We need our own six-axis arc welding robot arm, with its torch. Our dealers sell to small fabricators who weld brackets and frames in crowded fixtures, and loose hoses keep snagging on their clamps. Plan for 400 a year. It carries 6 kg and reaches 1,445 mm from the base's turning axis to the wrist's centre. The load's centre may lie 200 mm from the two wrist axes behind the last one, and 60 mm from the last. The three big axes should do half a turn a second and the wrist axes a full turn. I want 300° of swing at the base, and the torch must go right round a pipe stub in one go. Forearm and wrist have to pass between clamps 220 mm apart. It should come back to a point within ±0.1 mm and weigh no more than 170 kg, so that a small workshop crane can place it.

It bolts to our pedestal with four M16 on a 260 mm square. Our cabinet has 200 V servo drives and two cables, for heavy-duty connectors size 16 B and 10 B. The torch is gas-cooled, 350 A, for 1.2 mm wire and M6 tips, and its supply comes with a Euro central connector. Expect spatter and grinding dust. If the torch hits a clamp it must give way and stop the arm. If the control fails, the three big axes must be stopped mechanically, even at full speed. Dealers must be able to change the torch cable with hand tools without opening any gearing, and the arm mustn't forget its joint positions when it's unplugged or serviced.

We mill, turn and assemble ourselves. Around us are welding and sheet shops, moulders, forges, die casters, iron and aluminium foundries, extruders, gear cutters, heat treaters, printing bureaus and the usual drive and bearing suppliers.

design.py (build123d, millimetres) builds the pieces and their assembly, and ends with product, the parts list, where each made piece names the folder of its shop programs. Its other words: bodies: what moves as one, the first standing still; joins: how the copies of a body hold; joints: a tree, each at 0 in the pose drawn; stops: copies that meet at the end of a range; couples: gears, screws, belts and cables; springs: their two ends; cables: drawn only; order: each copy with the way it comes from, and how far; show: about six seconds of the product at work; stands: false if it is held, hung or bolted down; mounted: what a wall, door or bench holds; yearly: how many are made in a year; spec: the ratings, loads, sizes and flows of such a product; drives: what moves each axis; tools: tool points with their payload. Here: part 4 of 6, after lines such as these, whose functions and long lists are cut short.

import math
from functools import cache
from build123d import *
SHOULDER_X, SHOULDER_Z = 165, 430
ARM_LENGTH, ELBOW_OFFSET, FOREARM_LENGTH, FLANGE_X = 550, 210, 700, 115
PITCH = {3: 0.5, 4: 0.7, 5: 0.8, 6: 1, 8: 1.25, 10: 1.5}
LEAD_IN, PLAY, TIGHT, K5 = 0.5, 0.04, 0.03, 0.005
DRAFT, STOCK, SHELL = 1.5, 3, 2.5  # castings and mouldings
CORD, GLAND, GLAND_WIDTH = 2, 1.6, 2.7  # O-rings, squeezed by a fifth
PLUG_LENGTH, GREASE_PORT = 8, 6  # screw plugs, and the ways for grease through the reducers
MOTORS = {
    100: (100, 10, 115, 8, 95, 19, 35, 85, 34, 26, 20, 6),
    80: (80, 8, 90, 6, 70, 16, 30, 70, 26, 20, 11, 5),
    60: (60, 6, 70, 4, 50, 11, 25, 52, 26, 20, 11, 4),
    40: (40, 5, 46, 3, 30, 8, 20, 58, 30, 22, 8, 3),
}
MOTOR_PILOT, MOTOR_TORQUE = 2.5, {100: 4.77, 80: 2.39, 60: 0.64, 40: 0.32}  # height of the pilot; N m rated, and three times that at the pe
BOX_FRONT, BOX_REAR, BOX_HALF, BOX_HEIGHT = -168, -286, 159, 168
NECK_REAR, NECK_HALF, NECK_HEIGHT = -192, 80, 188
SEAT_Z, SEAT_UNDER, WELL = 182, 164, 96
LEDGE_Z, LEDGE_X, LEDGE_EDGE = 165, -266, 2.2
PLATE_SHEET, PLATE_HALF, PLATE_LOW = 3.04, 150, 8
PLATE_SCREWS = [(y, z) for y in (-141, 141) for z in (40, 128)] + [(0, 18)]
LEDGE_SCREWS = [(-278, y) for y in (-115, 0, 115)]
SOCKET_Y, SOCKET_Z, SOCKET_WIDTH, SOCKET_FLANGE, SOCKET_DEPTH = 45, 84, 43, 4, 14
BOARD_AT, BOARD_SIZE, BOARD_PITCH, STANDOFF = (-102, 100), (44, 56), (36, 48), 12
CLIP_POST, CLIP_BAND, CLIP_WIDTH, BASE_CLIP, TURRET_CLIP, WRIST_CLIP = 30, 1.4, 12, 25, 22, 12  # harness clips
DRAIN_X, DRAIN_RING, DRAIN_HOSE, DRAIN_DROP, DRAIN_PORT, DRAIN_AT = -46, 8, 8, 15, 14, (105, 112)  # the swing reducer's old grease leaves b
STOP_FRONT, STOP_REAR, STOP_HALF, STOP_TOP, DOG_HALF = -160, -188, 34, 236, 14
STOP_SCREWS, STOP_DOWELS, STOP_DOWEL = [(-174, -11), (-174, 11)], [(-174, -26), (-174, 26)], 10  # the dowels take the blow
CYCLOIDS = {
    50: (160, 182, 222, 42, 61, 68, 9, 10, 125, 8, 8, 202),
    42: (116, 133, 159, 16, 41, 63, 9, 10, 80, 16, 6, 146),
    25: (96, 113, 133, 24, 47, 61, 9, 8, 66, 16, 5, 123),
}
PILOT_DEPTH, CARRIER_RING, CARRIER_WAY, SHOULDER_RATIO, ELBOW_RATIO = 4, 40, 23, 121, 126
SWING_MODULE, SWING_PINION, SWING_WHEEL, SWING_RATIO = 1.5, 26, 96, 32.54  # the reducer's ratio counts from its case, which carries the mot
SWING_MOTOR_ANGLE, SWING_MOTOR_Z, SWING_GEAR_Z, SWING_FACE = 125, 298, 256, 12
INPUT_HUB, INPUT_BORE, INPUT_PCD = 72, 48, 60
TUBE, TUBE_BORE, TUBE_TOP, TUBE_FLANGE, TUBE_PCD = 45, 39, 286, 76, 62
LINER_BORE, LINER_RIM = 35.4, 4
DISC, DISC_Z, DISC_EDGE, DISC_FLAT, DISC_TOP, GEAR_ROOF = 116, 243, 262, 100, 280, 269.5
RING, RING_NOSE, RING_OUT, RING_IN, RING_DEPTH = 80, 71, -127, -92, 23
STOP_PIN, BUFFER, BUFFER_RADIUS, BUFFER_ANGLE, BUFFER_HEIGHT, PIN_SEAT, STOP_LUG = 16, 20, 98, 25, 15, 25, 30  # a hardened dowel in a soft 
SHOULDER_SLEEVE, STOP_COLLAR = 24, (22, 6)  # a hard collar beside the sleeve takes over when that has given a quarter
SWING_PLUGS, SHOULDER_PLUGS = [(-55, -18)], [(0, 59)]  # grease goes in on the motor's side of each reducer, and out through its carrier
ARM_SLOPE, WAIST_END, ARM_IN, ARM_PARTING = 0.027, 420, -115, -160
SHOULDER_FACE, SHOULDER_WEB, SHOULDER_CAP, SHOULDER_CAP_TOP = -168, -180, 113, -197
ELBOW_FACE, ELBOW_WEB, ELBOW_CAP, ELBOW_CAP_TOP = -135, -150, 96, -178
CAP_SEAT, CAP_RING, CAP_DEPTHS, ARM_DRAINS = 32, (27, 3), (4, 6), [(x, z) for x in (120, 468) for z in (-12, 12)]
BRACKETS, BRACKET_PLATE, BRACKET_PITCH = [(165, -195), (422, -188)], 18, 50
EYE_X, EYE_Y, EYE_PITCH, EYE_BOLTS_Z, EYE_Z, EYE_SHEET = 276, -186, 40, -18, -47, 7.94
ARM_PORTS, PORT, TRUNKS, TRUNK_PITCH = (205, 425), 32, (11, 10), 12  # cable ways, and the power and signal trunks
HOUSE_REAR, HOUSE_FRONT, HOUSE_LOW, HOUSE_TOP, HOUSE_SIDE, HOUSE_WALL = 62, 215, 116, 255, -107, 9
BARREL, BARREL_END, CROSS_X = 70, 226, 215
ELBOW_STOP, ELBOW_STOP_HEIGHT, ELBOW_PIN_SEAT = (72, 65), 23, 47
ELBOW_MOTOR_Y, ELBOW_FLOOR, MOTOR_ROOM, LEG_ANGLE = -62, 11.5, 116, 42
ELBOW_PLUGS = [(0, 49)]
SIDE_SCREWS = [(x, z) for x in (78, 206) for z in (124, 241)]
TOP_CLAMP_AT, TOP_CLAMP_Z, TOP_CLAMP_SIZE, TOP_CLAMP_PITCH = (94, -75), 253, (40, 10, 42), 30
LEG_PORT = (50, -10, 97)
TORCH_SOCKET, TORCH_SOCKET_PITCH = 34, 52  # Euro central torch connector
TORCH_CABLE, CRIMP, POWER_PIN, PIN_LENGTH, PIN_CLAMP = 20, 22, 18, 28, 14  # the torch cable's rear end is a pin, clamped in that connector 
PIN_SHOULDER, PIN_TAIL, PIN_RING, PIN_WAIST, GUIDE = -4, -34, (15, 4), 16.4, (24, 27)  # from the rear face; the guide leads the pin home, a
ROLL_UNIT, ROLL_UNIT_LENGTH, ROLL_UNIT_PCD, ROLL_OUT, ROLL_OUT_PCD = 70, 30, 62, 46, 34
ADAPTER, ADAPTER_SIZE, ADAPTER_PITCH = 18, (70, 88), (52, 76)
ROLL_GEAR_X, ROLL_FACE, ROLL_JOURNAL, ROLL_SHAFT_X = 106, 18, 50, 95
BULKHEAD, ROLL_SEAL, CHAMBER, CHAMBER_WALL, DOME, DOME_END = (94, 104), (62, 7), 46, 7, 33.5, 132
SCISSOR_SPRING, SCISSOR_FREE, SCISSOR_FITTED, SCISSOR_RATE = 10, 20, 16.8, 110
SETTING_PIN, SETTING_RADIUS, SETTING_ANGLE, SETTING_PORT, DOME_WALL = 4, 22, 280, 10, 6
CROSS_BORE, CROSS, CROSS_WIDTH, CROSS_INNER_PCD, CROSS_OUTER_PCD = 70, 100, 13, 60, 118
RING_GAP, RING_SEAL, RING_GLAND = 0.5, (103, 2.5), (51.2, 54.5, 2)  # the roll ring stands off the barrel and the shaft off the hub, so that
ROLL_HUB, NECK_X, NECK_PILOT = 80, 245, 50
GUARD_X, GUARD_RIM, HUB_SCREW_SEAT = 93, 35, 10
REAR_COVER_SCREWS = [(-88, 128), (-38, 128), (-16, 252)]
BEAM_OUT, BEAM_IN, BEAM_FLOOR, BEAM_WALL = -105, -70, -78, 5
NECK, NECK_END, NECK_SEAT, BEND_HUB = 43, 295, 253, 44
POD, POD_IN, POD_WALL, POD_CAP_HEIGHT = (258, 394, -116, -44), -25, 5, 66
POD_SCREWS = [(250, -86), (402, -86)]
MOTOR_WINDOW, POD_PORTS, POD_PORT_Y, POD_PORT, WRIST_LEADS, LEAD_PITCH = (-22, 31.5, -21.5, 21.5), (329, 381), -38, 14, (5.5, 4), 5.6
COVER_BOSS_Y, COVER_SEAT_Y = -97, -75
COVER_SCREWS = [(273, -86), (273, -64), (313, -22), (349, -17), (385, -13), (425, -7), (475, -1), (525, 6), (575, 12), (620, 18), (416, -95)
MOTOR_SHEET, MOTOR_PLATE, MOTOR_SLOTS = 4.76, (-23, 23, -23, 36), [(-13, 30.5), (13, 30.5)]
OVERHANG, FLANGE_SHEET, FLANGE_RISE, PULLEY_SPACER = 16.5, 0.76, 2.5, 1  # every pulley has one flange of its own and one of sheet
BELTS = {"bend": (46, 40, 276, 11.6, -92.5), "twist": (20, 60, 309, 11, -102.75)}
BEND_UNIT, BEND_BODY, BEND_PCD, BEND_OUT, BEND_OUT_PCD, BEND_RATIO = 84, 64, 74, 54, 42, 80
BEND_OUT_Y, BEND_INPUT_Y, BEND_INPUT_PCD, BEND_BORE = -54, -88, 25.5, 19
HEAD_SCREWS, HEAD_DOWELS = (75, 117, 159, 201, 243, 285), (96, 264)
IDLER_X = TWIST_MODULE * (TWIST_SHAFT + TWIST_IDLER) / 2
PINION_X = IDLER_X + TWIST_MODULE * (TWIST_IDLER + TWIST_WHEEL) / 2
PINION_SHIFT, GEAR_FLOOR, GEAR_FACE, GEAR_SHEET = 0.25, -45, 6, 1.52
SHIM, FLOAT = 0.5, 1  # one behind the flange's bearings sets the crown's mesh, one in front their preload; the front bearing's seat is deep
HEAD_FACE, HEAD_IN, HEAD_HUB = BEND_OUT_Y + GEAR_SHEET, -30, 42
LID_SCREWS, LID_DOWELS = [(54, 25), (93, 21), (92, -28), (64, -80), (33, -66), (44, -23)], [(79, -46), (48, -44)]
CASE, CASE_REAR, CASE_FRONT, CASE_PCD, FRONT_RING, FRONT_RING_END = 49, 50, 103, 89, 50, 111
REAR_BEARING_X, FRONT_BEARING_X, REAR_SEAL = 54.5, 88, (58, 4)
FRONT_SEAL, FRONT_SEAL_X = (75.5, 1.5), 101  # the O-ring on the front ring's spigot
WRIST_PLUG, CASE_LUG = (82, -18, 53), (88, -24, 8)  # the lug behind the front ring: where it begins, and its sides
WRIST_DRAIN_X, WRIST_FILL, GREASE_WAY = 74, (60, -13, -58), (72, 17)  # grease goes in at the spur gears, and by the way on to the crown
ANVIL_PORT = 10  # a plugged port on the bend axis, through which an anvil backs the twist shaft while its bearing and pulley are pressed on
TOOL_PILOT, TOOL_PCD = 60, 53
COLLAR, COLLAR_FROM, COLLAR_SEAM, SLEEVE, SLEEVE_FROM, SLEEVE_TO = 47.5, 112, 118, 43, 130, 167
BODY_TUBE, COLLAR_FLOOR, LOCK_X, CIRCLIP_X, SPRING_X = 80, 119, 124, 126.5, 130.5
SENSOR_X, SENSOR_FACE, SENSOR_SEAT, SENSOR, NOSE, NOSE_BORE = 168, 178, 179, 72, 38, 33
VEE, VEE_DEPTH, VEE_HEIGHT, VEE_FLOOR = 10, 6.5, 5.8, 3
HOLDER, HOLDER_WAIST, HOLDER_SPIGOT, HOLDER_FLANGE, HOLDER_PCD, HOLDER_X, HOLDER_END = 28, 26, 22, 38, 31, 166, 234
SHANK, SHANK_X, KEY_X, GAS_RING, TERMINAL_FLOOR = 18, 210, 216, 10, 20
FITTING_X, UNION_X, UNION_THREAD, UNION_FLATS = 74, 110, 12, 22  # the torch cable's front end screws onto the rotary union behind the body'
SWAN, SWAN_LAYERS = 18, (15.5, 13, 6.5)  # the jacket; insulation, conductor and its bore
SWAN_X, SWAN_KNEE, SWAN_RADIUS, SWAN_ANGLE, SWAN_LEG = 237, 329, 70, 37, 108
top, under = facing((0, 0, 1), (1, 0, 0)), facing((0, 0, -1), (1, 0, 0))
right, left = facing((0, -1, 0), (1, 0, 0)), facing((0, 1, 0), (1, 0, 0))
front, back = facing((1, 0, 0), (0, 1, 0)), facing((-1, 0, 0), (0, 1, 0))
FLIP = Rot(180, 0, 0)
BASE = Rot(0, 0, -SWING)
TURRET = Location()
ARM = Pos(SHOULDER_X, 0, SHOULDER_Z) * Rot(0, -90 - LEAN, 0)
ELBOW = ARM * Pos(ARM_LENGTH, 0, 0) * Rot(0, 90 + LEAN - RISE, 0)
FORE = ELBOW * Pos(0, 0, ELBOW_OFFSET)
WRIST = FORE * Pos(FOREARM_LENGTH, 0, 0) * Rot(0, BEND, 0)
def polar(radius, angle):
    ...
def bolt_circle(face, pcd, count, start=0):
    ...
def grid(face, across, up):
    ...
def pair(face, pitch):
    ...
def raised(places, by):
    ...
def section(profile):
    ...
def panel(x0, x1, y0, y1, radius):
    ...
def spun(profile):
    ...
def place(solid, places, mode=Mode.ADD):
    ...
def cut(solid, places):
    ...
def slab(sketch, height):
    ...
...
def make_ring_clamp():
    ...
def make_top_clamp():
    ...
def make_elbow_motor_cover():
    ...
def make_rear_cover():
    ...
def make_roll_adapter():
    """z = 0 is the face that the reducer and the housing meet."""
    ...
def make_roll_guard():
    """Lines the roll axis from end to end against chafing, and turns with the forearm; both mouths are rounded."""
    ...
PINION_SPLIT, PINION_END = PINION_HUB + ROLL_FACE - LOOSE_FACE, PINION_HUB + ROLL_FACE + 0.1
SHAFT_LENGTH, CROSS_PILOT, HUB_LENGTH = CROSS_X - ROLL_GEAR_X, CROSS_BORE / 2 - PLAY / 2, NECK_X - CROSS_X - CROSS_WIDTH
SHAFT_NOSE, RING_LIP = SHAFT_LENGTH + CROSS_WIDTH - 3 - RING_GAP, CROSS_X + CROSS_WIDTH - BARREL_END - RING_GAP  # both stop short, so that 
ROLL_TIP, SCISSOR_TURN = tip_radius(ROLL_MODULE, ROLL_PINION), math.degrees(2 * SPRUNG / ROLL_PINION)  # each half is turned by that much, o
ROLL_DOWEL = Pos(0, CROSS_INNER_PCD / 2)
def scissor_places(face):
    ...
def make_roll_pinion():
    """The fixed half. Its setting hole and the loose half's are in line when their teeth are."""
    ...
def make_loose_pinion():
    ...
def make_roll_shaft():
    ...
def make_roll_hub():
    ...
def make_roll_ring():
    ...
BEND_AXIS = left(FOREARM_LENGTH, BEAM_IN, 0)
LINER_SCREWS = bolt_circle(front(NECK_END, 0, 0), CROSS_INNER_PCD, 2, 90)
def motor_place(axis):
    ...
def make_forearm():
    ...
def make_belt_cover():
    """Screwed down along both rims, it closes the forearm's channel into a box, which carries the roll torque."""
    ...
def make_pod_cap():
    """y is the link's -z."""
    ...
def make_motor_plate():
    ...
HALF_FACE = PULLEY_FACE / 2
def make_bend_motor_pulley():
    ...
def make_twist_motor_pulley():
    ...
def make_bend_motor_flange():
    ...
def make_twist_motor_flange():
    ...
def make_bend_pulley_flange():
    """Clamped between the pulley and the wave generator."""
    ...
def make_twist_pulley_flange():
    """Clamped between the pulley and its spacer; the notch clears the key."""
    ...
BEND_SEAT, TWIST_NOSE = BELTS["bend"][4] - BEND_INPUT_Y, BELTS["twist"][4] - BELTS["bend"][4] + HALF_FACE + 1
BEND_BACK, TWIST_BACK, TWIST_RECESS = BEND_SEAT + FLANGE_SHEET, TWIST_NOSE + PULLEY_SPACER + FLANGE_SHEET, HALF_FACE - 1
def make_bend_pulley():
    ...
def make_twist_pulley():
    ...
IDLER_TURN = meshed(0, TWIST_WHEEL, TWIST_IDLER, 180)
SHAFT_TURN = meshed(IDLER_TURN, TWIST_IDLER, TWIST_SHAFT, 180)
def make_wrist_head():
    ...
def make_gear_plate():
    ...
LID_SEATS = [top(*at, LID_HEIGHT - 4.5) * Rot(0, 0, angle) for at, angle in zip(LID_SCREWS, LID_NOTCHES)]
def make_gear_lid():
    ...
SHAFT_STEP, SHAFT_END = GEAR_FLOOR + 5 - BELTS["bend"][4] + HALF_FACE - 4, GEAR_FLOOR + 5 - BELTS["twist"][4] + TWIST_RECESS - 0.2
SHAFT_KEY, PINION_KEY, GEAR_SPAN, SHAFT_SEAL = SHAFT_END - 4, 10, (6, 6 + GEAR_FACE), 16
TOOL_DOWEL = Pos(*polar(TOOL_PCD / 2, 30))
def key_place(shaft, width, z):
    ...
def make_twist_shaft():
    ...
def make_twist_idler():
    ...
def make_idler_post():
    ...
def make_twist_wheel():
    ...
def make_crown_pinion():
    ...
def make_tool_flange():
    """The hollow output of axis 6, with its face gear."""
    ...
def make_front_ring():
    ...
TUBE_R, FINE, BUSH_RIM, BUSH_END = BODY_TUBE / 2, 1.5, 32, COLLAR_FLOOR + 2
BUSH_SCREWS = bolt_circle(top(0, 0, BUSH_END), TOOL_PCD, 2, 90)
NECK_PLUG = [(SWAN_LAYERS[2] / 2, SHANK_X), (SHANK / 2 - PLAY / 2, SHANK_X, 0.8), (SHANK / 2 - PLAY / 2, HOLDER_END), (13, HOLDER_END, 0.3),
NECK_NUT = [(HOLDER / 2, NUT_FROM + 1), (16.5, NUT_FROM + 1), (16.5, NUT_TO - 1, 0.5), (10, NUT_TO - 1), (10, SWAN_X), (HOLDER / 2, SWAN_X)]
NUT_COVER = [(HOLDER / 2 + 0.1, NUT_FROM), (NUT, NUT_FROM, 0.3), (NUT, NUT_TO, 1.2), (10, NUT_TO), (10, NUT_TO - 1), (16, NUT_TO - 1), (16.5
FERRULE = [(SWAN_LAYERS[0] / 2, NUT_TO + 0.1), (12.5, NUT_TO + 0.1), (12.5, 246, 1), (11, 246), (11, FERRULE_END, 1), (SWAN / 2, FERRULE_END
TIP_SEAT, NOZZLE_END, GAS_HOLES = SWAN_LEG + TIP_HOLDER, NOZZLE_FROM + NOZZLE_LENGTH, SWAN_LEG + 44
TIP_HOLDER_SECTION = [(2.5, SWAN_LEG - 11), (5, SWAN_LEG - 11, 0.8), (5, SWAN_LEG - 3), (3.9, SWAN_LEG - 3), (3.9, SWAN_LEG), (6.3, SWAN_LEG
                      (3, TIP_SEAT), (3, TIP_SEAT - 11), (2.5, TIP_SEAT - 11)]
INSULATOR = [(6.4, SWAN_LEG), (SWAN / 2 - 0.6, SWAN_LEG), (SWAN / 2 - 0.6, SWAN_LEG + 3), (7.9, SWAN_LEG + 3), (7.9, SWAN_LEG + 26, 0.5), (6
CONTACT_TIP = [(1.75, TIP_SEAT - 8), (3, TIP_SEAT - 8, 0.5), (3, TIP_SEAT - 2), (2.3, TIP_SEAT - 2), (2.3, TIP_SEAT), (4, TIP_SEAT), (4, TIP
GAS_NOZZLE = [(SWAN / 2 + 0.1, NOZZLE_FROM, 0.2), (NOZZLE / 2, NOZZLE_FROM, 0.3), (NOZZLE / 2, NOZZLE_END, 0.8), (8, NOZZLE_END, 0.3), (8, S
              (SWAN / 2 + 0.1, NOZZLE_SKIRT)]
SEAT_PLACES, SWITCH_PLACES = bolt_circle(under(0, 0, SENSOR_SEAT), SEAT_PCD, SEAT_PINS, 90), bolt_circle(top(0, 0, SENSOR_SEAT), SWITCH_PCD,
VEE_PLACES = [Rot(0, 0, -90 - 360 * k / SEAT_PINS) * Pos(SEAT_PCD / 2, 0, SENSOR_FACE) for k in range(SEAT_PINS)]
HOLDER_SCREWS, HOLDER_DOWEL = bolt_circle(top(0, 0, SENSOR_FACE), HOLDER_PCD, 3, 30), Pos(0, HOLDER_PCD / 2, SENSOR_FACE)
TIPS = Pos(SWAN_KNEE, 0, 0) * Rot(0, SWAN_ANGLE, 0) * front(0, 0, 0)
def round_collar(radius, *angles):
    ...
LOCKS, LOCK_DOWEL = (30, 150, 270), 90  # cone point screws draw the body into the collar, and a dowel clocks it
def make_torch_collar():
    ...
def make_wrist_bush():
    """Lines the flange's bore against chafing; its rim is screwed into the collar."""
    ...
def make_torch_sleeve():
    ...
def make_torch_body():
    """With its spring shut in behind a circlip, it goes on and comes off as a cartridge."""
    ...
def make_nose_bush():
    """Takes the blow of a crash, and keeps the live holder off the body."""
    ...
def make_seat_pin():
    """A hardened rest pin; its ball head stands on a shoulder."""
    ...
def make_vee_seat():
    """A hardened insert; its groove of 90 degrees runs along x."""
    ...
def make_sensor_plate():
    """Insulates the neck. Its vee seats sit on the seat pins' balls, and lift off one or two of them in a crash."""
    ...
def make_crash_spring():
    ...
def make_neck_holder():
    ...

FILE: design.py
def make_neck_ferrule():
    with BuildPart() as ferrule:
        revolve(section(FERRULE), Axis.Z)
    return ferrule.part


def make_nut_cover():
    with BuildPart() as cover:
        revolve(section(NUT_COVER), Axis.Z)
    return cover.part


def make_neck_nut():
    with BuildPart() as nut:
        revolve(section(NECK_NUT), Axis.Z)
    return nut.part


def bent_tube(outside, inside, start):
    with BuildPart() as tube:
        with BuildLine(Plane.XZ) as path:
            run, drop = polar(SWAN_LEG, SWAN_ANGLE)
            FilletPolyline((start, 0), (SWAN_KNEE, 0), (SWAN_KNEE + run, -drop), radius=SWAN_RADIUS)
        with BuildSketch(Plane.YZ.offset(start)):
            Circle(outside / 2)
            Circle(inside / 2, mode=Mode.SUBTRACT)
        sweep(path=path.wire())
    return tube.part


def make_swan_neck():
    """The dead outer jacket, which carries the nozzle and takes its heat."""
    return bent_tube(SWAN, SWAN_LAYERS[0], FERRULE[-1][1])


def make_neck_insulation():
    return bent_tube(*SWAN_LAYERS[:2], SWAN_X)


def make_neck_conductor():
    with BuildPart() as conductor:
        place(spun(NECK_PLUG), [front(0, 0, 0)])
        add(bent_tube(*SWAN_LAYERS[1:], SWAN_X))
        milled([front(0, 0, 0) * front(SHANK / 2 - 2.3, 0, SHANK_X) * Rot(0, 0, 90)], key_outline(18, 3.02), 5)  # slot for the clocking pin
        bore([TIPS * Pos(0, 0, SWAN_LEG)], 10, 14)
    return conductor.part


def spanner_flats(across, low, high):
    cut(slab(panel(across / 2, across, -across, across, 0), high - low), [Rot(0, 0, turn) * Pos(0, 0, low) for turn in (0, 180)])


def make_tip_holder():
    with BuildPart() as holder:
        revolve(section(TIP_HOLDER_SECTION), Axis.Z)
        spanner_flats(11, SWAN_LEG + 28, SWAN_LEG + 36)
        bore([Rot(0, 0, turn) * front(5, 0, GAS_HOLES) for turn in (0, 90)], 3, 10)
    return holder.part


def make_nozzle_insulator():
    with BuildPart() as bush:
        revolve(section(INSULATOR), Axis.Z)
    return bush.part


def make_contact_tip():
    """M6, for 1.2 mm wire."""
    with BuildPart() as tip:
        revolve(section(CONTACT_TIP), Axis.Z)
        spanner_flats(7, TIP_SEAT + 2, TIP_SEAT + 10)
    return tip.part


def make_gas_nozzle():
    with BuildPart() as nozzle:
        revolve(section(GAS_NOZZLE), Axis.Z)
    return nozzle.part


# ---- Where the units sit
TURN_OVER = Rot(0, 180, 0)
SWING_UNIT, SWING_GEAR = top(0, 0, SEAT_Z), Rot(0, 0, SWING_MOTOR_ANGLE + 180 / SWING_WHEEL)
SWING_PINION_AT = SWING_MOTOR * Rot(0, 0, 180) * Pos(0, 0, SWING_GEAR_Z)
SHOULDER_UNIT, ELBOW_UNIT = left(SHOULDER_X, SHOULDER_FACE, SHOULDER_Z), ELBOW * left(0, ELBOW_FACE, 0)
SHOULDER_INPUT, ELBOW_INPUT = SHOULDER_UNIT * Rot(0, 0, 180), ELBOW_UNIT * Rot(0, 0, 90 - LEG_ANGLE)
ROLL_UNIT_AT, TORCH_SOCKET_AT, GUIDE_LENGTH = ELBOW * ROLL_DRIVE, ELBOW * TORCH_SOCKET_PLACE, NECK_END - HOUSE_REAR + PIN_SHOULDER
ROLL_PINION_AT = ROLL_UNIT_AT * Rot(0, 0, PINION_TURN - SCISSOR_TURN) * Pos(0, 0, ROLL_UNIT_LENGTH)
LOOSE_AT = ROLL_PINION_AT * Rot(0, 0, 2 * SCISSOR_TURN) * Pos(0, 0, PINION_SPLIT)
SCISSOR_AT = [at * front(-SCISSOR_FITTED / 2, 0, 0) for at in scissor_places(ROLL_PINION_AT * Pos(0, 0, PINION_SPLIT))]
CROSS_AT, ROLL_HUB_AT = FORE * front(CROSS_X, 0, 0), FORE * front(CROSS_X + CROSS_WIDTH, 0, 0)
BEND_UNIT_AT, BEND_PULLEY_AT = FORE * BEND_AXIS, FORE * right(FOREARM_LENGTH, BELTS["bend"][4], 0)
SHAFT_AT, IDLER_AT, PINION_AT = (WRIST * right(x, GEAR_FLOOR + 5, 0) * Rot(0, 0, turn) for x, turn in ((0, SHAFT_TURN), (IDLER_X, IDLER_TURN), (PINION_X, 0)))
TWIST_PULLEY_AT = SHAFT_AT * Pos(0, 0, GEAR_FLOOR + 5 - BELTS["twist"][4])
LID_AT, TOOL, TIP_AT = WRIST * right(0, BEND_OUT_Y, 0), WRIST * front(0, 0, 0), WRIST * TIPS
PLATE_AT = {axis: FORE * motor_place(axis) for axis in BELTS}
BELT_AT = {axis: PLATE_AT[axis] * Pos(0, 0, OVERHANG) for axis in BELTS}
PULLEY_AT = {axis: BELT_AT[axis] * Rot(0, 0, motor_pulley_turn(axis)) for axis in BELTS}
PULLEY_WASHER_AT = [TWIST_PULLEY_AT * Pos(0, 0, TWIST_RECESS), *raised(PULLEY_AT.values(), HALF_FACE + FLANGE_SHEET)]
BRACKET_AT = [ARM * Location(Plane((x, y, 0), x_dir=(0, 0, 1), z_dir=(1, 0, 0))) for x, y in BRACKETS]
GROMMET_AT = [ARM * left(x, ARM_IN - 1, 0) * Rot(0, 0, -90) for x in ARM_PORTS] + [ELBOW * back(*LEG_PORT)]
POD_GROMMET_AT = [FORE * top(x, POD_PORT_Y, POD[3] + 0.3) * Rot(0, 0, 90) for x in POD_PORTS]
POST_AT, EARTH_AT = [BASE * BASE_POST, TURRET_POST, RISER_POST], BASE * EARTH_STUD
CLIP_AT = raised(POST_AT, CLIP_POST) + [ELBOW * ELBOW_CLIP, ELBOW * LEAD_CLIP]

# Motors: the piece's name, its copy, its size, its place, and how far its rotor is turned in it
MOTOR_AT = {
    "swing": ("Main motor", 1, 100, SWING_MOTOR * Pos(0, 0, SWING_MOTOR_Z) * FLIP, 180),
    "shoulder": ("Main motor", 2, 100, SHOULDER_MOTOR * TURN_OVER, 0),
    "elbow": ("Elbow motor", 1, 80, ELBOW * ELBOW_MOTOR * TURN_OVER, 0),
    "roll": ("Roll motor", 1, 60, ROLL_UNIT_AT * Pos(0, 0, -ADAPTER), 0),
    "bend": ("Wrist motor", 1, 40, PLATE_AT["bend"] * Rot(0, 0, -90), 90 + motor_pulley_turn("bend")),
    "twist": ("Wrist motor", 2, 40, PLATE_AT["twist"] * Rot(0, 0, -90), 90 + motor_pulley_turn("twist")),
}
# Ball bearings: the piece's name, its copy, bore, outside, width and place
BEARING_AT = {
    "shaft head": ("Bearing 688", 1, (8, 16, 5), SHAFT_AT),
    "shaft pulley": ("Bearing 688", 2, (8, 16, 5), SHAFT_AT * Pos(0, 0, SHAFT_STEP)),
    "idler": ("Bearing 6800", 1, (10, 19, 5), IDLER_AT * Pos(0, 0, 6)),
    "pinion head": ("Bearing 6900", 1, (10, 22, 6), PINION_AT * Pos(0, 0, -1)),
    "pinion lid": ("Bearing 6800", 2, (10, 19, 5), PINION_AT * Pos(0, 0, 15)),
    "flange rear": ("Bearing 6810", 1, (50, 65, 7), TOOL * Pos(0, 0, REAR_BEARING_X)),
    "flange front": ("Bearing 6812", 1, (60, 78, 10), TOOL * Pos(0, 0, FRONT_BEARING_X)),
}


def on(frame, places):
    return [frame * at for at in places]


def motor_screws(*axes):
    return [at for axis in axes for size, frame in [MOTOR_AT[axis][2:4]] for at in bolt_circle(frame * under(0, 0, -MOTORS[size][1]), MOTORS[size][2], 4, 45)]


def case_seats(size, frame):
    return case_screws(size, frame * under(0, 0, CYCLOIDS[size][3] + CYCLOIDS[size][10] + 1))


def on_case(size, frame):
    return case_ring(size)[0], CORD, [frame * Pos(0, 0, case_ring(size)[1])]


def under_motor(axis):
    size, frame = MOTOR_AT[axis][2:4]
    return MOTORS[size][4] - 2 * CORD, CORD, [frame * under(0, 0, MOTOR_PILOT + GLAND / 2)]


def cap_ring(x, web):
    return ARM * right(x, web + CAP_DEPTHS[0] - CAP_RING[1] / 2, 0)


# ---- Fasteners and O-rings: the body that carries them, kind, diameter, length (or pitch, or cord) and places.
# Screws in metal go in with medium thread locker, which also seals the holes that run into a grease room; it isn't drawn
CAP, BUTTON, FLUSH, SET, THIN_NUT = "ISO4762 M", "ISO7380 M", "ISO10642 M", "ISO4026 M", "ISO4035 M"
DOWEL, HARD_PIN, CONE, PLUG, O_RING = "ISO2338 ", "hardened dowel pin ISO 8734 ", "cone point set screw ISO 4027 M", "taper plug DIN 906 M", "ORING "
FASTENERS = {
    "Plate screw": ("base", CAP, 5, 10, on(BASE, [back(PLATE_FACE, y, z) for y, z in PLATE_SCREWS])),
    "Ledge screw": ("base", CAP, 5, 10, on(BASE, [top(x, y, LEDGE_Z + PLATE_SHEET) for x, y in LEDGE_SCREWS])),
    "Socket screw": ("base", CAP, 4, 8, on(BASE, raised(SOCKET_SCREWS, SOCKET_FLANGE))),
    "Standoff screw": ("base", CAP, 3, 8, on(BASE, STANDOFF_SCREWS)),
    "Board screw": ("base", CAP, 3, 6, on(BASE, grid(BOARD_PLACE * Pos(0, 0, 1.6), *BOARD_PITCH))),
    "Battery screw": ("base", CAP, 3, 10, on(BASE, BATTERY_SCREWS)),
    "Stop dowel": ("base", HARD_PIN, STOP_DOWEL, 40, on(BASE, [top(x, y, NECK_HEIGHT - 20) for x, y in STOP_DOWELS])),
    "Stop screw": ("base", CAP, 10, 55, on(BASE, [top(x, y, STOP_TOP - 11) for x, y in STOP_SCREWS])),
    "Tube screw": ("base", CAP, 5, 12, on(BASE, bolt_circle(under(0, 0, SEAT_UNDER - 5), TUBE_PCD, 3))),
    "Liner screw": ("base", BUTTON, 3, 8, on(BASE, bolt_circle(under(0, 0, SEAT_UNDER - 5 - LINER_RIM), TUBE_PCD, 3, 60))),
    "Drain O-ring": ("base", O_RING, DRAIN_RING, CORD, [BASE * top(DRAIN_X, 0, SEAT_Z - GLAND / 2)]),
    "Drain plug": ("base", PLUG, 8, 1, [BASE * DRAIN_PLACE * Pos(0, 0, 6)]),
    "Base clip screw": ("base", BUTTON, 5, 10, raised(CLIP_AT[:1], 2 * CLIP_BAND)),
    "Earth screw": ("base", CAP, 5, 8, [EARTH_AT * Pos(0, 0, 1.3)]),
    "Tube O-ring": ("base", O_RING, TUBE, CORD, [SWING_UNIT * under(0, 0, GLAND_WIDTH / 2)]),
    "Swing case O-ring": ("turret", O_RING, *on_case(50, SWING_UNIT)),
    "Swing motor O-ring": ("turret", O_RING, *under_motor("swing")),
    "Shoulder case O-ring": ("turret", O_RING, *on_case(42, SHOULDER_UNIT)),
    "Shoulder motor O-ring": ("turret", O_RING, *under_motor("shoulder")),
    "Shoulder carrier O-ring": ("arm", O_RING, CARRIER_RING, CORD, [SHOULDER_UNIT * under(0, 0, GLAND / 2)]),
    "Elbow carrier O-ring": ("arm", O_RING, CARRIER_RING, CORD, [ELBOW_UNIT * under(0, 0, GLAND / 2)]),
    "Cap O-ring": ("arm", O_RING, *CAP_RING, [cap_ring(0, SHOULDER_WEB), cap_ring(ARM_LENGTH, ELBOW_WEB)]),
    "Elbow case O-ring": ("elbow", O_RING, *on_case(25, ELBOW_UNIT)),
    "Elbow motor O-ring": ("elbow", O_RING, *under_motor("elbow")),
    "Turret clip screw": ("turret", BUTTON, 5, 10, raised(CLIP_AT[1:3], 2 * CLIP_BAND)),
    "Elbow clip screw": ("elbow", BUTTON, 5, 10, raised(CLIP_AT[3:], 2 * CLIP_BAND)),
    "Swing carrier screw": ("base", CAP, 10, 35, on(BASE, carrier_screws(50, under(0, 0, SEAT_UNDER)))),
    "Swing case screw": ("turret", CAP, 8, 20, case_seats(50, SWING_UNIT)),
    "Swing wheel screw": ("swing input", CAP, 5, 16, bolt_circle(SWING_GEAR * top(0, 0, SWING_GEAR_Z + 6.5), INPUT_PCD, 6)),
    "Swing pinion screw": ("swing rotor", SET, 5, 6, [SWING_PINION_AT * front(keyway_top(19, 6) - 0.2 + 6, 0, SWING_SET_SCREW)]),
    "Swing motor screw": ("turret", CAP, 8, 20, motor_screws("swing")),
    "Swing plug": ("turret", PLUG, 8, 1, [top(x, y, DISC_TOP) for x, y in SWING_PLUGS]),
    "Conduit screw": ("turret", CAP, 4, 12, raised(CONDUIT_SCREWS, 6)),
    "Shoulder case screw": ("turret", CAP, 6, 30, case_seats(42, SHOULDER_UNIT)),
    "Shoulder motor screw": ("turret", CAP, 8, 20, motor_screws("shoulder")),
    "Shoulder draw screw": ("shoulder rotor", CAP, 6, 30, [SHOULDER_INPUT * under(0, 0, 20)]),
    "Shoulder plug": ("turret", PLUG, 8, 1, [left(SHOULDER_X + x, RING_IN, SHOULDER_Z + z) for x, z in SHOULDER_PLUGS]),
    "Shoulder carrier screw": ("arm", CAP, 10, 30, on(ARM, carrier_screws(42, right(0, SHOULDER_WEB, 0)))),
    "Outlet plug": ("arm", PLUG, 8, 1, on(ARM, [right(0, SHOULDER_FACE - PLUG_LENGTH, 0), right(ARM_LENGTH, ELBOW_FACE - PLUG_LENGTH - 1, 0)])),
    "Bracket screw": ("arm", CAP, 5, 20, [at for frame in BRACKET_AT for at in on(frame, pair(left(0, BRACKET_SEAT, 0), BRACKET_PITCH))]),
    "Eye plate screw": ("arm", CAP, 8, 20, on(ARM, raised(EYE_SCREWS, EYE_SHEET + 1.6))),
    "Shoulder stop pin": ("arm", HARD_PIN, STOP_PIN, PIN_SEAT + BUFFER_HEIGHT, [ARM * ARM_BUFFER * Pos(0, 0, -PIN_SEAT)]),
    "Elbow stop pin": ("elbow", HARD_PIN, STOP_PIN, ELBOW_PIN_SEAT + ELBOW_STOP_HEIGHT, [ELBOW * ELBOW_BUFFER * Pos(0, 0, -ELBOW_PIN_SEAT)]),
    "Elbow carrier screw": ("arm", CAP, 8, 30, on(ARM, carrier_screws(25, right(ARM_LENGTH, ELBOW_WEB, 0)))),
    "Elbow case screw": ("elbow", CAP, 5, 25, case_seats(25, ELBOW_UNIT)),
    "Elbow motor screw": ("elbow", CAP, 6, 16, motor_screws("elbow")),
    "Elbow draw screw": ("elbow rotor", CAP, 5, 35, [ELBOW_INPUT * under(0, 0, 20)]),
    "Elbow plug": ("elbow", PLUG, 8, 1, on(ELBOW * ELBOW_MOTOR, [Pos(x, -y) for x, y in ELBOW_PLUGS])),
    "Elbow cover screw": ("elbow", BUTTON, 4, 10, on(ELBOW, raised(ELBOW_COVER_SCREWS, SHELL))),
    "Side cover screw": ("elbow", FLUSH, 3, 10, on(ELBOW, [right(x, SIDE_FACE, z) for x, z in SIDE_SCREWS])),
    "Ring clamp screw": ("elbow", BUTTON, 4, 10, on(ELBOW, RING_CLAMP_SCREWS)),
    "Top clamp screw": ("elbow", CAP, 4, 50, on(ELBOW, raised(pair(TOP_CLAMP, TOP_CLAMP_PITCH), TOP_CLAMP_SIZE[2]))),
    "Junction screw": ("elbow", CAP, 4, 16, on(ELBOW, JUNCTION_SCREWS)),
    "Torch socket screw": ("elbow", CAP, 4, 10, on(ELBOW, raised(pair(TORCH_SOCKET_PLACE, TORCH_SOCKET_PITCH), 4))),
    "Pin clamp screw": ("elbow", SET, 8, 10, [TORCH_SOCKET_AT * right(0, -PIN_WAIST / 2 - 10, PIN_CLAMP)]),
    "Pin O-ring": ("elbow", O_RING, PIN_RING[0], CORD, [TORCH_SOCKET_AT * Pos(0, 0, PIN_RING[1])]),
    "Rear cover screw": ("elbow", BUTTON, 4, 10, on(ELBOW, [back(HOUSE_REAR - SHELL, y, z) for y, z in REAR_COVER_SCREWS])),

    "Roll plug": ("elbow", PLUG, 8, 1, on(ELBOW, raised(ROLL_PLUG_PLACES, -0.2))),
    "Setting plug": ("elbow", PLUG, SETTING_PORT, 1, [ELBOW * SETTING_PORT_PLACE * under(0, 0, -PLUG_LENGTH)]),
    "Roll ring O-ring": ("elbow", O_RING, *RING_SEAL, [FORE * back(BARREL_END + RING_GLAND[2] / 2, 0, 0)]),
    "Roll motor O-ring": ("elbow", O_RING, *under_motor("roll")),
    "Roll unit O-ring": ("elbow", O_RING, ROLL_UNIT - 3, CORD, [ROLL_UNIT_AT * Pos(0, 0, 6)]),
    "Loose pinion screw": ("roll pinion", BUTTON, 5, 10, [ROLL_PINION_AT * Pos(0, 0, PINION_END + 2)]),
    "Roll dowel": ("forearm", DOWEL, 5, 32, [ROLL_HUB_AT * ROLL_DOWEL * Pos(0, 0, SHAFT_NOSE - SHAFT_LENGTH - CROSS_WIDTH - 6)]),
    "Hub screw": ("forearm", CAP, 4, 20, bolt_circle(ROLL_HUB_AT * Pos(0, 0, HUB_SCREW_SEAT), CROSS_INNER_PCD, 2)),
    "Guard screw": ("forearm", BUTTON, 3, 8, on(FORE, raised(LINER_SCREWS, 3))),
    "Roll motor screw": ("elbow", CAP, 4, 12, motor_screws("roll")),
    "Roll draw screw": ("roll rotor", CAP, 4, 16, [ROLL_UNIT_AT * Pos(0, 0, 13)]),
    "Roll unit screw": ("elbow", CAP, 3, 25, bolt_circle(ROLL_UNIT_AT * Pos(0, 0, 18), ROLL_UNIT_PCD, 6)),
    "Roll pinion screw": ("roll pinion", CAP, 4, 20, bolt_circle(ROLL_PINION_AT * Pos(0, 0, 13), ROLL_OUT_PCD, 6)),
    "Adapter screw": ("elbow", CAP, 5, 25, grid(ROLL_UNIT_AT * under(0, 0, -ADAPTER), *ADAPTER_PITCH)),
    "Roll ring screw": ("elbow", CAP, 4, 20, bolt_circle(ROLL_HUB_AT * Pos(0, 0, 10.5), CROSS_OUTER_PCD, 16)),
    "Neck screw": ("forearm", CAP, 5, 35, on(FORE, bolt_circle(front(NECK_SEAT, 0, 0), CROSS_INNER_PCD, 8, 22.5))),
    "Bend motor screw": ("forearm", CAP, 3, 8, motor_screws("bend")),
    "Twist motor screw": ("forearm", CAP, 3, 8, motor_screws("twist")),
    "Motor plate screw": ("forearm", CAP, 4, 12, [PLATE_AT[axis] * Pos(*slot, MOTOR_SHEET) for axis in BELTS for slot in MOTOR_SLOTS]),
    "Bend end screw": ("bend rotor", BUTTON, 3, 10, raised(PULLEY_WASHER_AT[1:2], 1)),
    "Twist end screw": ("twist rotor", BUTTON, 3, 10, raised(PULLEY_WASHER_AT[2:], 1)),
    "Bend unit screw": ("forearm", CAP, 3, 16, bolt_circle(BEND_UNIT_AT * Pos(0, 0, 10), BEND_PCD, 12, 15)),
    "Bend pulley screw": ("bend input", CAP, 3, 10, bolt_circle(BEND_PULLEY_AT * Pos(0, 0, 1), BEND_INPUT_PCD, 6)),
    "Twist pulley screw": ("twist shaft", BUTTON, 3, 8, raised(PULLEY_WASHER_AT[:1], 1)),
    "Belt cover screw": ("forearm", CAP, 4, 30, on(FORE, [left(x, COVER_SEAT_Y, z) for x, z in COVER_SCREWS])),
    "Pod cap screw": ("forearm", BUTTON, 4, 10, on(FORE, [left(x, POD_IN + SHELL, z) for x, z in POD_SCREWS])),
    "Head dowel": ("head", DOWEL, 3, 10, head_holes(WRIST * right(0, HEAD_FACE + 6, 0), HEAD_DOWELS)),
    "Head screw": ("head", CAP, 4, 25, head_holes(WRIST * left(0, HEAD_IN - 4.5, 0), HEAD_SCREWS)),
    "Lid dowel": ("head", DOWEL, 3, 10, on(WRIST, [right(x, HEAD_FACE + 6, z) for x, z in LID_DOWELS])),
    "Lid screw": ("head", CAP, 3, 16, on(LID_AT, LID_SEATS)),
    "Front ring O-ring": ("head", O_RING, *FRONT_SEAL, [TOOL * Pos(0, 0, FRONT_SEAL_X)]),
    "Front ring screw": ("head", CAP, 3, 10, bolt_circle(TOOL * Pos(0, 0, FRONT_RING_END - 3.5), CASE_PCD, 6, 30)),
    "Wrist plug": ("head", PLUG, 8, 1, [WRIST * top(*WRIST_PLUG)]),
    "Wrist drain plug": ("head", PLUG, 8, 1, [WRIST * left(WRIST_DRAIN_X, CASE - 0.2, 0)]),
    "Wrist fill plug": ("head", PLUG, 8, 1, [WRIST * left(*WRIST_FILL)]),
    "Anvil plug": ("head", PLUG, ANVIL_PORT, 1, [WRIST * left(0, HEAD_IN, 0)]),
    "Tool dowel": ("flange", DOWEL, 4, 10, [TOOL * TOOL_DOWEL * Pos(0, 0, FLANGE_X - 6)]),
    "Collar screw": ("flange", CAP, 4, 12, bolt_circle(TOOL * Pos(0, 0, COLLAR_FLOOR), TOOL_PCD, 6)),
    "Collar dowel": ("flange", DOWEL, 4, 10, on(TOOL, round_collar(COLLAR - 10.5, LOCK_DOWEL))),
    "Lock screw": ("flange", CONE, 6, 10, on(TOOL, round_collar(TUBE_R + 7.75, *LOCKS))),
    "Holder dowel": ("neck", DOWEL, 3, 10, [TOOL * HOLDER_DOWEL * under(0, 0, 5)]),
    "Holder screw": ("neck", CAP, 3, 16, [TOOL * at * under(0, 0, SENSOR_X - SENSOR_FACE) for at in HOLDER_SCREWS]),
    "Bush screw": ("flange", BUTTON, 3, 5, on(TOOL, BUSH_SCREWS)),
    "Clocking pin": ("neck", DOWEL, 3, 6, [TOOL * front(HOLDER_WAIST / 2 - 6, 0, KEY_X)]),
    "Switch nut": ("neck", THIN_NUT, 5, PITCH[5], [TOOL * at * under(0, 0, SENSOR_X - SENSOR_SEAT) for at in SWITCH_PLACES]),
    "Terminal O-ring": ("neck", O_RING, GAS_RING, CORD, [TOOL * under(0, 0, HOLDER_X + TERMINAL_FLOOR - GLAND / 2)]),
    "Fitting O-ring": ("cable end", O_RING, GAS_RING, CORD, [TOOL * Pos(0, 0, UNION_X - UNION_THREAD - GLAND / 2)]),
    "Ferrule O-ring": ("neck", O_RING, GAS_RING, CORD, [TOOL * Pos(0, 0, SHANK_X - GLAND / 2)]),
}
WHITE_HEADS = ["Side cover screw", "Rear cover screw", "Elbow cover screw", "Pod cap screw", "Bracket screw", "Lid screw", "Wrist plug", "Wrist drain plug", "Wrist fill plug", "Anvil plug", "Roll plug", "Swing plug", "Stop screw", "Roll ring screw"]
BRIGHT_HEADS = ["Eye plate screw", "Ledge screw", "Plate screw", "Earth screw"]


@cache
def fastener(kind, d, length):
    makers = {CAP: make_screw, BUTTON: make_button_screw, FLUSH: make_countersunk_screw, SET: make_set_screw, THIN_NUT: make_thin_nut,
              DOWEL: make_pin, HARD_PIN: make_pin, CONE: make_cone_screw, PLUG: make_grease_plug, O_RING: make_o_ring}
    return makers[kind](d, length)


def fitted(name):
    _, kind, d, length, places = FASTENERS[name]
    return [at * fastener(kind, d, length) for at in places]


def motors(name, make, turning=False):
    return [frame * Rot(0, 0, turn * turning) * make(size) for piece, _, size, frame, turn in MOTOR_AT.values() if piece == name]


def bearings(name, make):
    return [frame * make(*size) for piece, _, size, frame in BEARING_AT.values() if piece == name]


if __name__ == "__main__":
    bracket, standoff, motor_plate, post, seat_pin, switch = make_arm_bracket(), make_standoff(), make_motor_plate(), make_clip_post(), make_seat_pin(), make_crash_switch()
    grommet, pod_grommet = make_grommet(PORT, 8, TRUNKS, TRUNK_PITCH), make_grommet(POD_PORT, 4.5, WRIST_LEADS[::-1], LEAD_PITCH)
    scissor_spring, shim = make_tube(SCISSOR_SPRING / 2, SCISSOR_SPRING, SCISSOR_FITTED), lambda outside: make_tube(outside - 8, outside - 0.2, SHIM)
    assembly = Compound(children=[
        BASE * make_base(),  # Base-1
        BASE * make_connector_plate(),  # Connector plate-1
        BASE * SOCKETS["power"] * make_socket("power"),  # Power socket-1
        BASE * SOCKETS["signal"] * make_socket("signal"),  # Signal socket-1
        *[BASE * at * standoff for at in grid(front(BOX_REAR, *BOARD_AT), *BOARD_PITCH)],  # Standoff
        BASE * BOARD_PLACE * make_battery_board(),  # Battery board-1
        BASE * BATTERY_PLACE * make_battery(),  # Encoder battery-1
        BASE * make_swing_stop(),  # Swing stop-1
        *[BASE * at * make_stop_pad() for at in STOP_PADS],  # Stop pad
        BASE * Pos(0, 0, SEAT_UNDER) * make_cable_tube(),  # Cable tube-1
        BASE * under(0, 0, SEAT_UNDER - 5) * make_tube_liner(),  # Tube liner-1
        BASE * DRAIN * make_drain_elbow(),  # Drain elbow-1
        BASE * DRAIN_PLACE * make_drain_port(),  # Drain port-1
        BASE * front(BOX_REAR, *DRAIN_AT) * make_port_nut(),  # Port nut-1
        *[at * post for at in POST_AT],  # Clip post
        CLIP_AT[0] * make_p_clip(BASE_CLIP),  # Base cable clamp-1
        CLIP_AT[1] * make_p_clip(TURRET_CLIP),  # Turret cable clamp-1
        CLIP_AT[2] * make_p_clip(BASE_CLIP),  # Riser cable clamp-1
        CLIP_AT[3] * make_p_clip(TURRET_CLIP),  # Elbow cable clamp-1
        CLIP_AT[4] * make_p_clip(WRIST_CLIP),  # Lead clamp-1
        EARTH_AT * make_ring_terminal(),  # Earth terminal-1
        EARTH_AT * Pos(0, 0, 0.8) * make_tube(5.3, 10, 0.5),  # Earth washer-1
        BASE * SWING_UNIT * make_cycloid_carrier(50),  # Swing reducer carrier-1
        SWING_UNIT * make_cycloid_case(50),  # Swing reducer case-1
        SWING_UNIT * SWING_GEAR * make_swing_input(),  # Swing reducer input-1
        SWING_GEAR * Pos(0, 0, SWING_GEAR_Z) * make_swing_wheel(),  # Swing wheel-1
        SWING_PINION_AT * make_swing_pinion(),  # Swing pinion-1
        TURRET * make_turret(),  # Turret-1
        Pos(0, 0, DISC_TOP - 7) * make_seal(TUBE, 62, 8),  # Tube seal-1
        CONDUIT * make_conduit_elbow(),  # Conduit elbow-1
        *motors("Main motor", make_motor_stator),  # Main motor stator
        *motors("Main motor", make_motor_rotor, turning=True),  # Main motor rotor
        *motors("Main motor", make_motor_brake),  # Main motor brake
        *motors("Main motor", make_motor_encoder),  # Main motor encoder
        SHOULDER_UNIT * make_cycloid_case(42),  # Shoulder reducer case-1
        ARM * left(0, SHOULDER_FACE, 0) * make_cycloid_carrier(42),  # Shoulder reducer carrier-1
        SHOULDER_INPUT * make_input_gear(42, 100),  # Shoulder reducer input-1
        ARM * make_lower_arm(),  # Lower arm-1
        ARM * right(0, SHOULDER_WEB, 0) * make_shoulder_cap(),  # Shoulder cap-1
        ARM * right(ARM_LENGTH, ELBOW_WEB, 0) * make_elbow_cap(),  # Elbow cap-1
        *[at * bracket for at in BRACKET_AT],  # Arm bracket
        ARM * right(EYE_X, EYE_Y, EYE_BOLTS_Z) * make_eye_plate(),  # Eye plate-1
        *[ARM * at * make_tube(8.4, 16, 1.6) for at in raised(EYE_SCREWS, EYE_SHEET)],  # Eye plate washer
        ARM * ARM_BUFFER * make_tube(STOP_PIN - 0.4, SHOULDER_SLEEVE, BUFFER_HEIGHT - STOP_COLLAR[1]),  # Shoulder buffer-1
        ARM * ARM_BUFFER * Pos(0, 0, BUFFER_HEIGHT - STOP_COLLAR[1]) * make_tube(STOP_PIN - TIGHT, *STOP_COLLAR),  # Stop collar-1
        *[at * grommet for at in GROMMET_AT],  # Grommet
        ARM * left(ARM_LENGTH, ELBOW_FACE, 0) * make_cycloid_carrier(25),  # Elbow reducer carrier-1
        ELBOW_UNIT * make_cycloid_case(25),  # Elbow reducer case-1
        ELBOW_INPUT * make_input_gear(25, 80),  # Elbow reducer input-1
        ELBOW * make_elbow_housing(),  # Elbow housing-1
        *motors("Elbow motor", make_motor_stator),  # Elbow motor stator
        *motors("Elbow motor", make_motor_rotor, turning=True),  # Elbow motor rotor
        *motors("Elbow motor", make_motor_brake),  # Elbow motor brake
        *motors("Elbow motor", make_motor_encoder),  # Elbow motor encoder
        ELBOW * ELBOW_COVER_PLACE * make_elbow_motor_cover(),  # Elbow motor cover-1
        ELBOW * ELBOW_BUFFER * make_tube(STOP_PIN - 0.4, BUFFER, ELBOW_STOP_HEIGHT),  # Elbow buffer-1
        ELBOW * make_side_cover(),  # Side cover-1
        ELBOW * RING_CLAMP * make_ring_clamp(),  # Ring clamp-1
        ELBOW * TOP_CLAMP * make_top_clamp(),  # Top clamp-1
        ELBOW * JUNCTION * make_junction(),  # Junction block-1
        TORCH_SOCKET_AT * make_torch_socket(),  # Torch socket-1
        TORCH_SOCKET_AT * under(0, 0, PIN_SHOULDER) * make_tube(*GUIDE, GUIDE_LENGTH),  # Cable guide-1
        TORCH_SOCKET_AT * make_cable_pin(),  # Cable pin-1
        ELBOW * back(HOUSE_REAR, 0, 0) * make_rear_cover(),  # Rear cover-1
        ROLL_UNIT_AT * make_roll_adapter(),  # Roll adapter-1
        *motors("Roll motor", make_motor_stator),  # Roll motor stator
        *motors("Roll motor", make_motor_rotor, turning=True),  # Roll motor rotor
        *motors("Roll motor", make_motor_brake),  # Roll motor brake
        *motors("Roll motor", make_motor_encoder),  # Roll motor encoder
        ROLL_UNIT_AT * make_roll_wave_generator(),  # Roll wave generator-1
        ROLL_UNIT_AT * make_roll_unit_housing(),  # Roll reducer housing-1
        ROLL_PINION_AT * Pos(0, 0, -ROLL_UNIT_LENGTH) * make_roll_unit_output(),  # Roll reducer output-1
        ROLL_PINION_AT * make_roll_pinion(),  # Roll pinion-1
        LOOSE_AT * make_loose_pinion(),  # Loose pinion-1
        *[at * scissor_spring for at in SCISSOR_AT],  # Scissor spring
        ROLL_PINION_AT * Pos(0, 0, PINION_END) * make_tube(5.5, 18, 2),  # Pinion washer-1
        FORE * back(BULKHEAD[1], 0, 0) * make_seal(ROLL_JOURNAL, *ROLL_SEAL),  # Roll shaft seal-1
        ELBOW * ROLL_LEAD_WAY * make_slot_grommet(),  # Slot grommet-1
        FORE * front(ROLL_GEAR_X, 0, 0) * make_roll_shaft(),  # Roll shaft-1
        FORE * front(0, 0, 0) * make_roll_guard(),  # Roll guard-1
        CROSS_AT * make_cross_roller_outer(),  # Roll bearing outer ring-1
        CROSS_AT * make_cross_roller_inner(),  # Roll bearing inner ring-1
        ROLL_HUB_AT * make_roll_hub(),  # Roll hub-1
        ROLL_HUB_AT * make_roll_ring(),  # Roll ring-1
        ROLL_HUB_AT * Pos(0, 0, 7) * make_seal(ROLL_HUB, 95, 8),  # Roll seal-1
        FORE * make_forearm(),  # Forearm-1
        FORE * right(0, BEAM_OUT, 0) * make_belt_cover(),  # Belt cover-1
        FORE * left(0, POD_IN, 0) * make_pod_cap(),  # Pod cap-1
        *[at * pod_grommet for at in POD_GROMMET_AT],  # Pod grommet
        *[at * motor_plate for at in PLATE_AT.values()],  # Motor plate
        *motors("Wrist motor", make_motor_stator),  # Wrist motor stator
        *motors("Wrist motor", make_motor_rotor, turning=True),  # Wrist motor rotor
        *motors("Wrist motor", make_motor_brake),  # Wrist motor brake
        *motors("Wrist motor", make_motor_encoder),  # Wrist motor encoder
        PULLEY_AT["bend"] * make_bend_motor_pulley(),  # Bend motor pulley-1
        PULLEY_AT["twist"] * make_twist_motor_pulley(),  # Twist motor pulley-1
        BELT_AT["bend"] * Rot(0, 0, BELTS["bend"][3]) * make_belt("bend"),  # Bend belt-1
        BELT_AT["twist"] * Rot(0, 0, BELTS["twist"][3]) * make_belt("twist"),  # Twist belt-1
        BEND_PULLEY_AT * make_bend_pulley(),  # Bend pulley-1
        TWIST_PULLEY_AT * make_twist_pulley(),  # Twist pulley-1
        PULLEY_AT["bend"] * Pos(0, 0, HALF_FACE) * make_bend_motor_flange(),  # Bend motor flange-1
        PULLEY_AT["twist"] * Pos(0, 0, HALF_FACE) * make_twist_motor_flange(),  # Twist motor flange-1
        BEND_PULLEY_AT * Pos(0, 0, BEND_SEAT) * make_bend_pulley_flange(),  # Bend pulley flange-1
        TWIST_PULLEY_AT * Pos(0, 0, TWIST_BACK - FLANGE_SHEET) * make_twist_pulley_flange(),  # Twist pulley flange-1
        TWIST_PULLEY_AT * Pos(0, 0, TWIST_NOSE) * make_tube(8.1, 12, PULLEY_SPACER),  # Pulley spacer-1
        *[at * make_tube(3.2, 12, 1) for at in PULLEY_WASHER_AT],  # Pulley washer
        BEND_UNIT_AT * make_bend_unit_housing(),  # Bend reducer housing-1
        BEND_UNIT_AT * make_bend_unit_input(),  # Bend wave generator-1
        WRIST * left(0, BEAM_IN, 0) * make_bend_unit_output(),  # Bend reducer output-1
        WRIST * make_wrist_head(),  # Wrist head-1
        WRIST * right(0, HEAD_FACE, 0) * make_gear_plate(),  # Gear plate-1
        LID_AT * make_gear_lid(),  # Gear lid-1
        SHAFT_AT * make_twist_shaft(),  # Twist shaft-1
        SHAFT_AT * Pos(0, 0, SHAFT_SEAL) * make_seal(10, BEND_BORE, 4),  # Twist shaft seal-1
        SHAFT_AT * key_place(8, 2, SHAFT_KEY) * make_key(2),  # Pulley key-1
        IDLER_AT * make_idler_post(),  # Idler post-1
        IDLER_AT * make_twist_idler(),  # Twist idler-1
        PINION_AT * make_twist_wheel(),  # Twist wheel-1
        PINION_AT * key_place(10, 3, PINION_KEY) * make_key(3),  # Wheel key-1
        PINION_AT * make_crown_pinion(),  # Crown pinion-1
        *bearings("Bearing 688", make_inner_ring),  # Bearing 688 inner ring
        *bearings("Bearing 688", make_outer_ring),  # Bearing 688 outer ring
        *bearings("Bearing 6800", make_inner_ring),  # Bearing 6800 inner ring
        *bearings("Bearing 6800", make_outer_ring),  # Bearing 6800 outer ring
        *bearings("Bearing 6900", make_inner_ring),  # Bearing 6900 inner ring
        *bearings("Bearing 6900", make_outer_ring),  # Bearing 6900 outer ring
        *bearings("Bearing 6810", make_inner_ring),  # Bearing 6810 inner ring
        *bearings("Bearing 6810", make_outer_ring),  # Bearing 6810 outer ring
        *bearings("Bearing 6812", make_inner_ring),  # Bearing 6812 inner ring
        *bearings("Bearing 6812", make_outer_ring),  # Bearing 6812 outer ring
        TOOL * make_tool_flange(),  # Tool flange-1
        TOOL * under(0, 0, CASE_REAR + REAR_SEAL[1]) * make_seal(50, *REAR_SEAL),  # Flange rear seal-1
        TOOL * Pos(0, 0, REAR_BEARING_X - SHIM) * shim(65),  # Mesh shim-1
        TOOL * Pos(0, 0, FRONT_BEARING_X + 10) * shim(78),  # Preload shim-1
        TOOL * make_front_ring(),  # Front ring-1
        TOOL * Pos(0, 0, FRONT_RING_END - 7) * make_seal(TOOL_PILOT, 72, 7),  # Flange seal-1
        TOOL * make_torch_collar(),  # Torch collar-1
        TOOL * make_wrist_bush(),  # Wrist bush-1
        TOOL * make_torch_sleeve(),  # Torch sleeve-1
        TOOL * make_torch_body(),  # Torch body-1
        TOOL * make_nose_bush(),  # Nose bush-1
        TOOL * Pos(0, 0, CIRCLIP_X) * make_circlip(),  # Spring circlip-1
        TOOL * Pos(0, 0, CIRCLIP_X + 2.5) * make_tube(56, SENSOR - 0.2, SPRING_X - CIRCLIP_X - 2.5),  # Spring washer-1
        *[TOOL * at * seat_pin for at in SEAT_PLACES],  # Seat pin
        TOOL * Pos(0, 0, SPRING_X) * make_crash_spring(),  # Crash spring-1
        TOOL * make_sensor_plate(),  # Sensor plate-1
        *[TOOL * at * make_vee_seat() for at in raised(VEE_PLACES, -VEE_DEPTH)],  # Vee seat
        *[TOOL * at * switch for at in SWITCH_PLACES],  # Crash switch
        TOOL * Pos(0, 0, HOLDER_X) * make_cable_terminal(),  # Cable terminal-1
        TOOL * Pos(0, 0, HOLDER_X) * make_cable_swivel(),  # Cable swivel-1
        TOOL * Pos(0, 0, UNION_X) * make_cable_fitting(),  # Cable fitting-1

        TOOL * make_neck_holder(),  # Neck holder-1
        TOOL * make_neck_ferrule(),  # Neck ferrule-1
        TOOL * make_neck_nut(),  # Neck nut-1
        TOOL * make_nut_cover(),  # Nut cover-1
        WRIST * make_neck_conductor(),  # Neck conductor-1
        WRIST * make_neck_insulation(),  # Neck insulation-1
        WRIST * make_swan_neck(),  # Swan neck-1
        TIP_AT * make_tip_holder(),  # Tip holder-1
        TIP_AT * make_nozzle_insulator(),  # Nozzle insulator-1
        TIP_AT * make_contact_tip(),  # Contact tip-1
        TIP_AT * make_gas_nozzle(),  # Gas nozzle-1
        *fitted("Plate screw"),  # Plate screw
        *fitted("Ledge screw"),  # Ledge screw
        *fitted("Socket screw"),  # Socket screw
        *fitted("Standoff screw"),  # Standoff screw
        *fitted("Board screw"),  # Board screw
        *fitted("Battery screw"),  # Battery screw
        *fitted("Stop dowel"),  # Stop dowel
        *fitted("Stop screw"),  # Stop screw
        *fitted("Tube screw"),  # Tube screw
        *fitted("Base clip screw"),  # Base clip screw
        *fitted("Earth screw"),  # Earth screw
        *fitted("Tube O-ring"),  # Tube O-ring
        *fitted("Swing case O-ring"),  # Swing case O-ring
        *fitted("Swing motor O-ring"),  # Swing motor O-ring
        *fitted("Shoulder case O-ring"),  # Shoulder case O-ring
        *fitted("Shoulder motor O-ring"),  # Shoulder motor O-ring
        *fitted("Shoulder carrier O-ring"),  # Shoulder carrier O-ring
        *fitted("Elbow carrier O-ring"),  # Elbow carrier O-ring
        *fitted("Cap O-ring"),  # Cap O-ring
        *fitted("Elbow case O-ring"),  # Elbow case O-ring
        *fitted("Elbow motor O-ring"),  # Elbow motor O-ring
        *fitted("Turret clip screw"),  # Turret clip screw
        *fitted("Elbow clip screw"),  # Elbow clip screw
        *fitted("Swing carrier screw"),  # Swing carrier screw
        *fitted("Swing case screw"),  # Swing case screw
        *fitted("Swing wheel screw"),  # Swing wheel screw
        *fitted("Swing pinion screw"),  # Swing pinion screw
        *fitted("Swing motor screw"),  # Swing motor screw
        *fitted("Swing plug"),  # Swing plug
        *fitted("Conduit screw"),  # Conduit screw
        *fitted("Shoulder case screw"),  # Shoulder case screw
        *fitted("Shoulder motor screw"),  # Shoulder motor screw
        *fitted("Shoulder draw screw"),  # Shoulder draw screw
        *fitted("Shoulder plug"),  # Shoulder plug
        *fitted("Shoulder carrier screw"),  # Shoulder carrier screw
        *fitted("Bracket screw"),  # Bracket screw
        *fitted("Eye plate screw"),  # Eye plate screw
        *fitted("Shoulder stop pin"),  # Shoulder stop pin
        *fitted("Elbow stop pin"),  # Elbow stop pin
        *fitted("Elbow carrier screw"),  # Elbow carrier screw
        *fitted("Elbow case screw"),  # Elbow case screw
        *fitted("Elbow motor screw"),  # Elbow motor screw
        *fitted("Elbow draw screw"),  # Elbow draw screw
        *fitted("Elbow plug"),  # Elbow plug
        *fitted("Elbow cover screw"),  # Elbow cover screw
        *fitted("Side cover screw"),  # Side cover screw
        *fitted("Ring clamp screw"),  # Ring clamp screw
        *fitted("Top clamp screw"),  # Top clamp screw
        *fitted("Junction screw"),  # Junction screw
        *fitted("Torch socket screw"),  # Torch socket screw
        *fitted("Rear cover screw"),  # Rear cover screw
        *fitted("Roll plug"),  # Roll plug
        *fitted("Roll unit O-ring"),  # Roll unit O-ring
        *fitted("Loose pinion screw"),  # Loose pinion screw
        *fitted("Roll dowel"),  # Roll dowel
        *fitted("Hub screw"),  # Hub screw
        *fitted("Guard screw"),  # Guard screw
        *fitted("Roll motor screw"),  # Roll motor screw
        *fitted("Roll draw screw"),  # Roll draw screw
        *fitted("Roll unit screw"),  # Roll unit screw
        *fitted("Roll pinion screw"),  # Roll pinion screw
        *fitted("Adapter screw"),  # Adapter screw
        *fitted("Roll ring screw"),  # Roll ring screw
        *fitted("Neck screw"),  # Neck screw
        *fitted("Bend motor screw"),  # Bend motor screw
        *fitted("Twist motor screw"),  # Twist motor screw
        *fitted("Motor plate screw"),  # Motor plate screw
        *fitted("Bend end screw"),  # Bend end screw
        *fitted("Twist end screw"),  # Twist end screw
        *fitted("Bend unit screw"),  # Bend unit screw
        *fitted("Bend pulley screw"),  # Bend pulley screw
        *fitted("Twist pulley screw"),  # Twist pulley screw
        *fitted("Belt cover screw"),  # Belt cover screw
        *fitted("Pod cap screw"),  # Pod cap screw
        *fitted("Head dowel"),  # Head dowel
        *fitted("Head screw"),  # Head screw
        *fitted("Lid dowel"),  # Lid dowel
        *fitted("Lid screw"),  # Lid screw
        *fitted("Front ring screw"),  # Front ring screw
        *fitted("Wrist plug"),  # Wrist plug
        *fitted("Wrist drain plug"),  # Wrist drain plug
        *fitted("Wrist fill plug"),  # Wrist fill plug
        *fitted("Anvil plug"),  # Anvil plug
        *fitted("Tool dowel"),  # Tool dowel
        *fitted("Collar screw"),  # Collar screw
        *fitted("Collar dowel"),  # Collar dowel
        *fitted("Lock screw"),  # Lock screw
        *fitted("Holder dowel"),  # Holder dowel
        *fitted("Holder screw"),  # Holder screw
        *fitted("Bush screw"),  # Bush screw
        *fitted("Clocking pin"),  # Clocking pin
        *fitted("Switch nut"),  # Switch nut
        *fitted("Terminal O-ring"),  # Terminal O-ring
        *fitted("Ferrule O-ring"),  # Ferrule O-ring
        *fitted("Liner screw"),  # Liner screw
        *fitted("Drain O-ring"),  # Drain O-ring
        *fitted("Drain plug"),  # Drain plug
        *fitted("Outlet plug"),  # Outlet plug
        *fitted("Pin clamp screw"),  # Pin clamp screw
        *fitted("Pin O-ring"),  # Pin O-ring
        *fitted("Setting plug"),  # Setting plug
        *fitted("Roll ring O-ring"),  # Roll ring O-ring
        *fitted("Roll motor O-ring"),  # Roll motor O-ring
        *fitted("Front ring O-ring"),  # Front ring O-ring
        *fitted("Fitting O-ring"),  # Fitting O-ring
    ])


# ---- Words of the product's description
def spot(frame, *at):
    return [round(v, 3) for v in (frame * Pos(*at)).position]


def way(frame, *toward):
    return [round(v, 6) for v in ((frame * Pos(*toward)).position - frame.position).normalized()]


def copies(*names):
    """Every copy of a fastener; of another piece, the first or the one that is named."""
    return [copy for name in names for copy in ([f"{name}-{k + 1}" for k in range(len(FASTENERS[name][4]))] if name in FASTENERS else [name if name[-2] == "-" or name[0] == "@" else name + "-1"])]


def several(name, count):
    return [f"{name}-{k + 1}" for k in range(count)]


def motor(axis, parts=("stator", "brake", "encoder")):
    return [f"{MOTOR_AT[axis][0]} {part}-{MOTOR_AT[axis][1]}" for part in parts]


def rotor(axis):
    return motor(axis, ["rotor"])


def rings(side, *seats):
    return [f"{BEARING_AT[seat][0]} {side} ring-{BEARING_AT[seat][1]}" for seat in seats]


def bearing(seat):
    return rings("inner", seat) + rings("outer", seat)


def thread(d, pitch, start, end, male=False):
    return {"male": male, "d": d, "pitch": pitch, "from": list(start), "to": list(end)}


def tapped_holes(places, d, depth):
    return [thread(d, PITCH[d], spot(at, 0, 0, 0), spot(at, 0, 0, -depth)) for at in places]


def coaxial(d, pitch, start, end, male=False):
    return thread(d, pitch, (0, 0, start), (0, 0, end), male)


def made(material, finish, **words):
    return {"material": material, "finish": finish, **words}


def bought(name, finish, grams, material="steel", **words):
    return {"bought": name, "finish": finish, "material": material, "grams": grams, **words}


def motor_pieces(piece, size, name, grams):
    length = MOTORS[size][6]
    drawn = {"threads": tapped_holes([Pos(0, 0, length)], draw_screw(size), draw_depth(size))}
    return {f"{piece} stator": bought(name, "black paint", 0.52 * grams), f"{piece} rotor": bought(name, "steel", 0.26 * grams, **drawn),
            f"{piece} brake": bought(name, "black paint", 0.18 * grams), f"{piece} encoder": bought(name, "black plastic", 0.04 * grams, "PBT")}
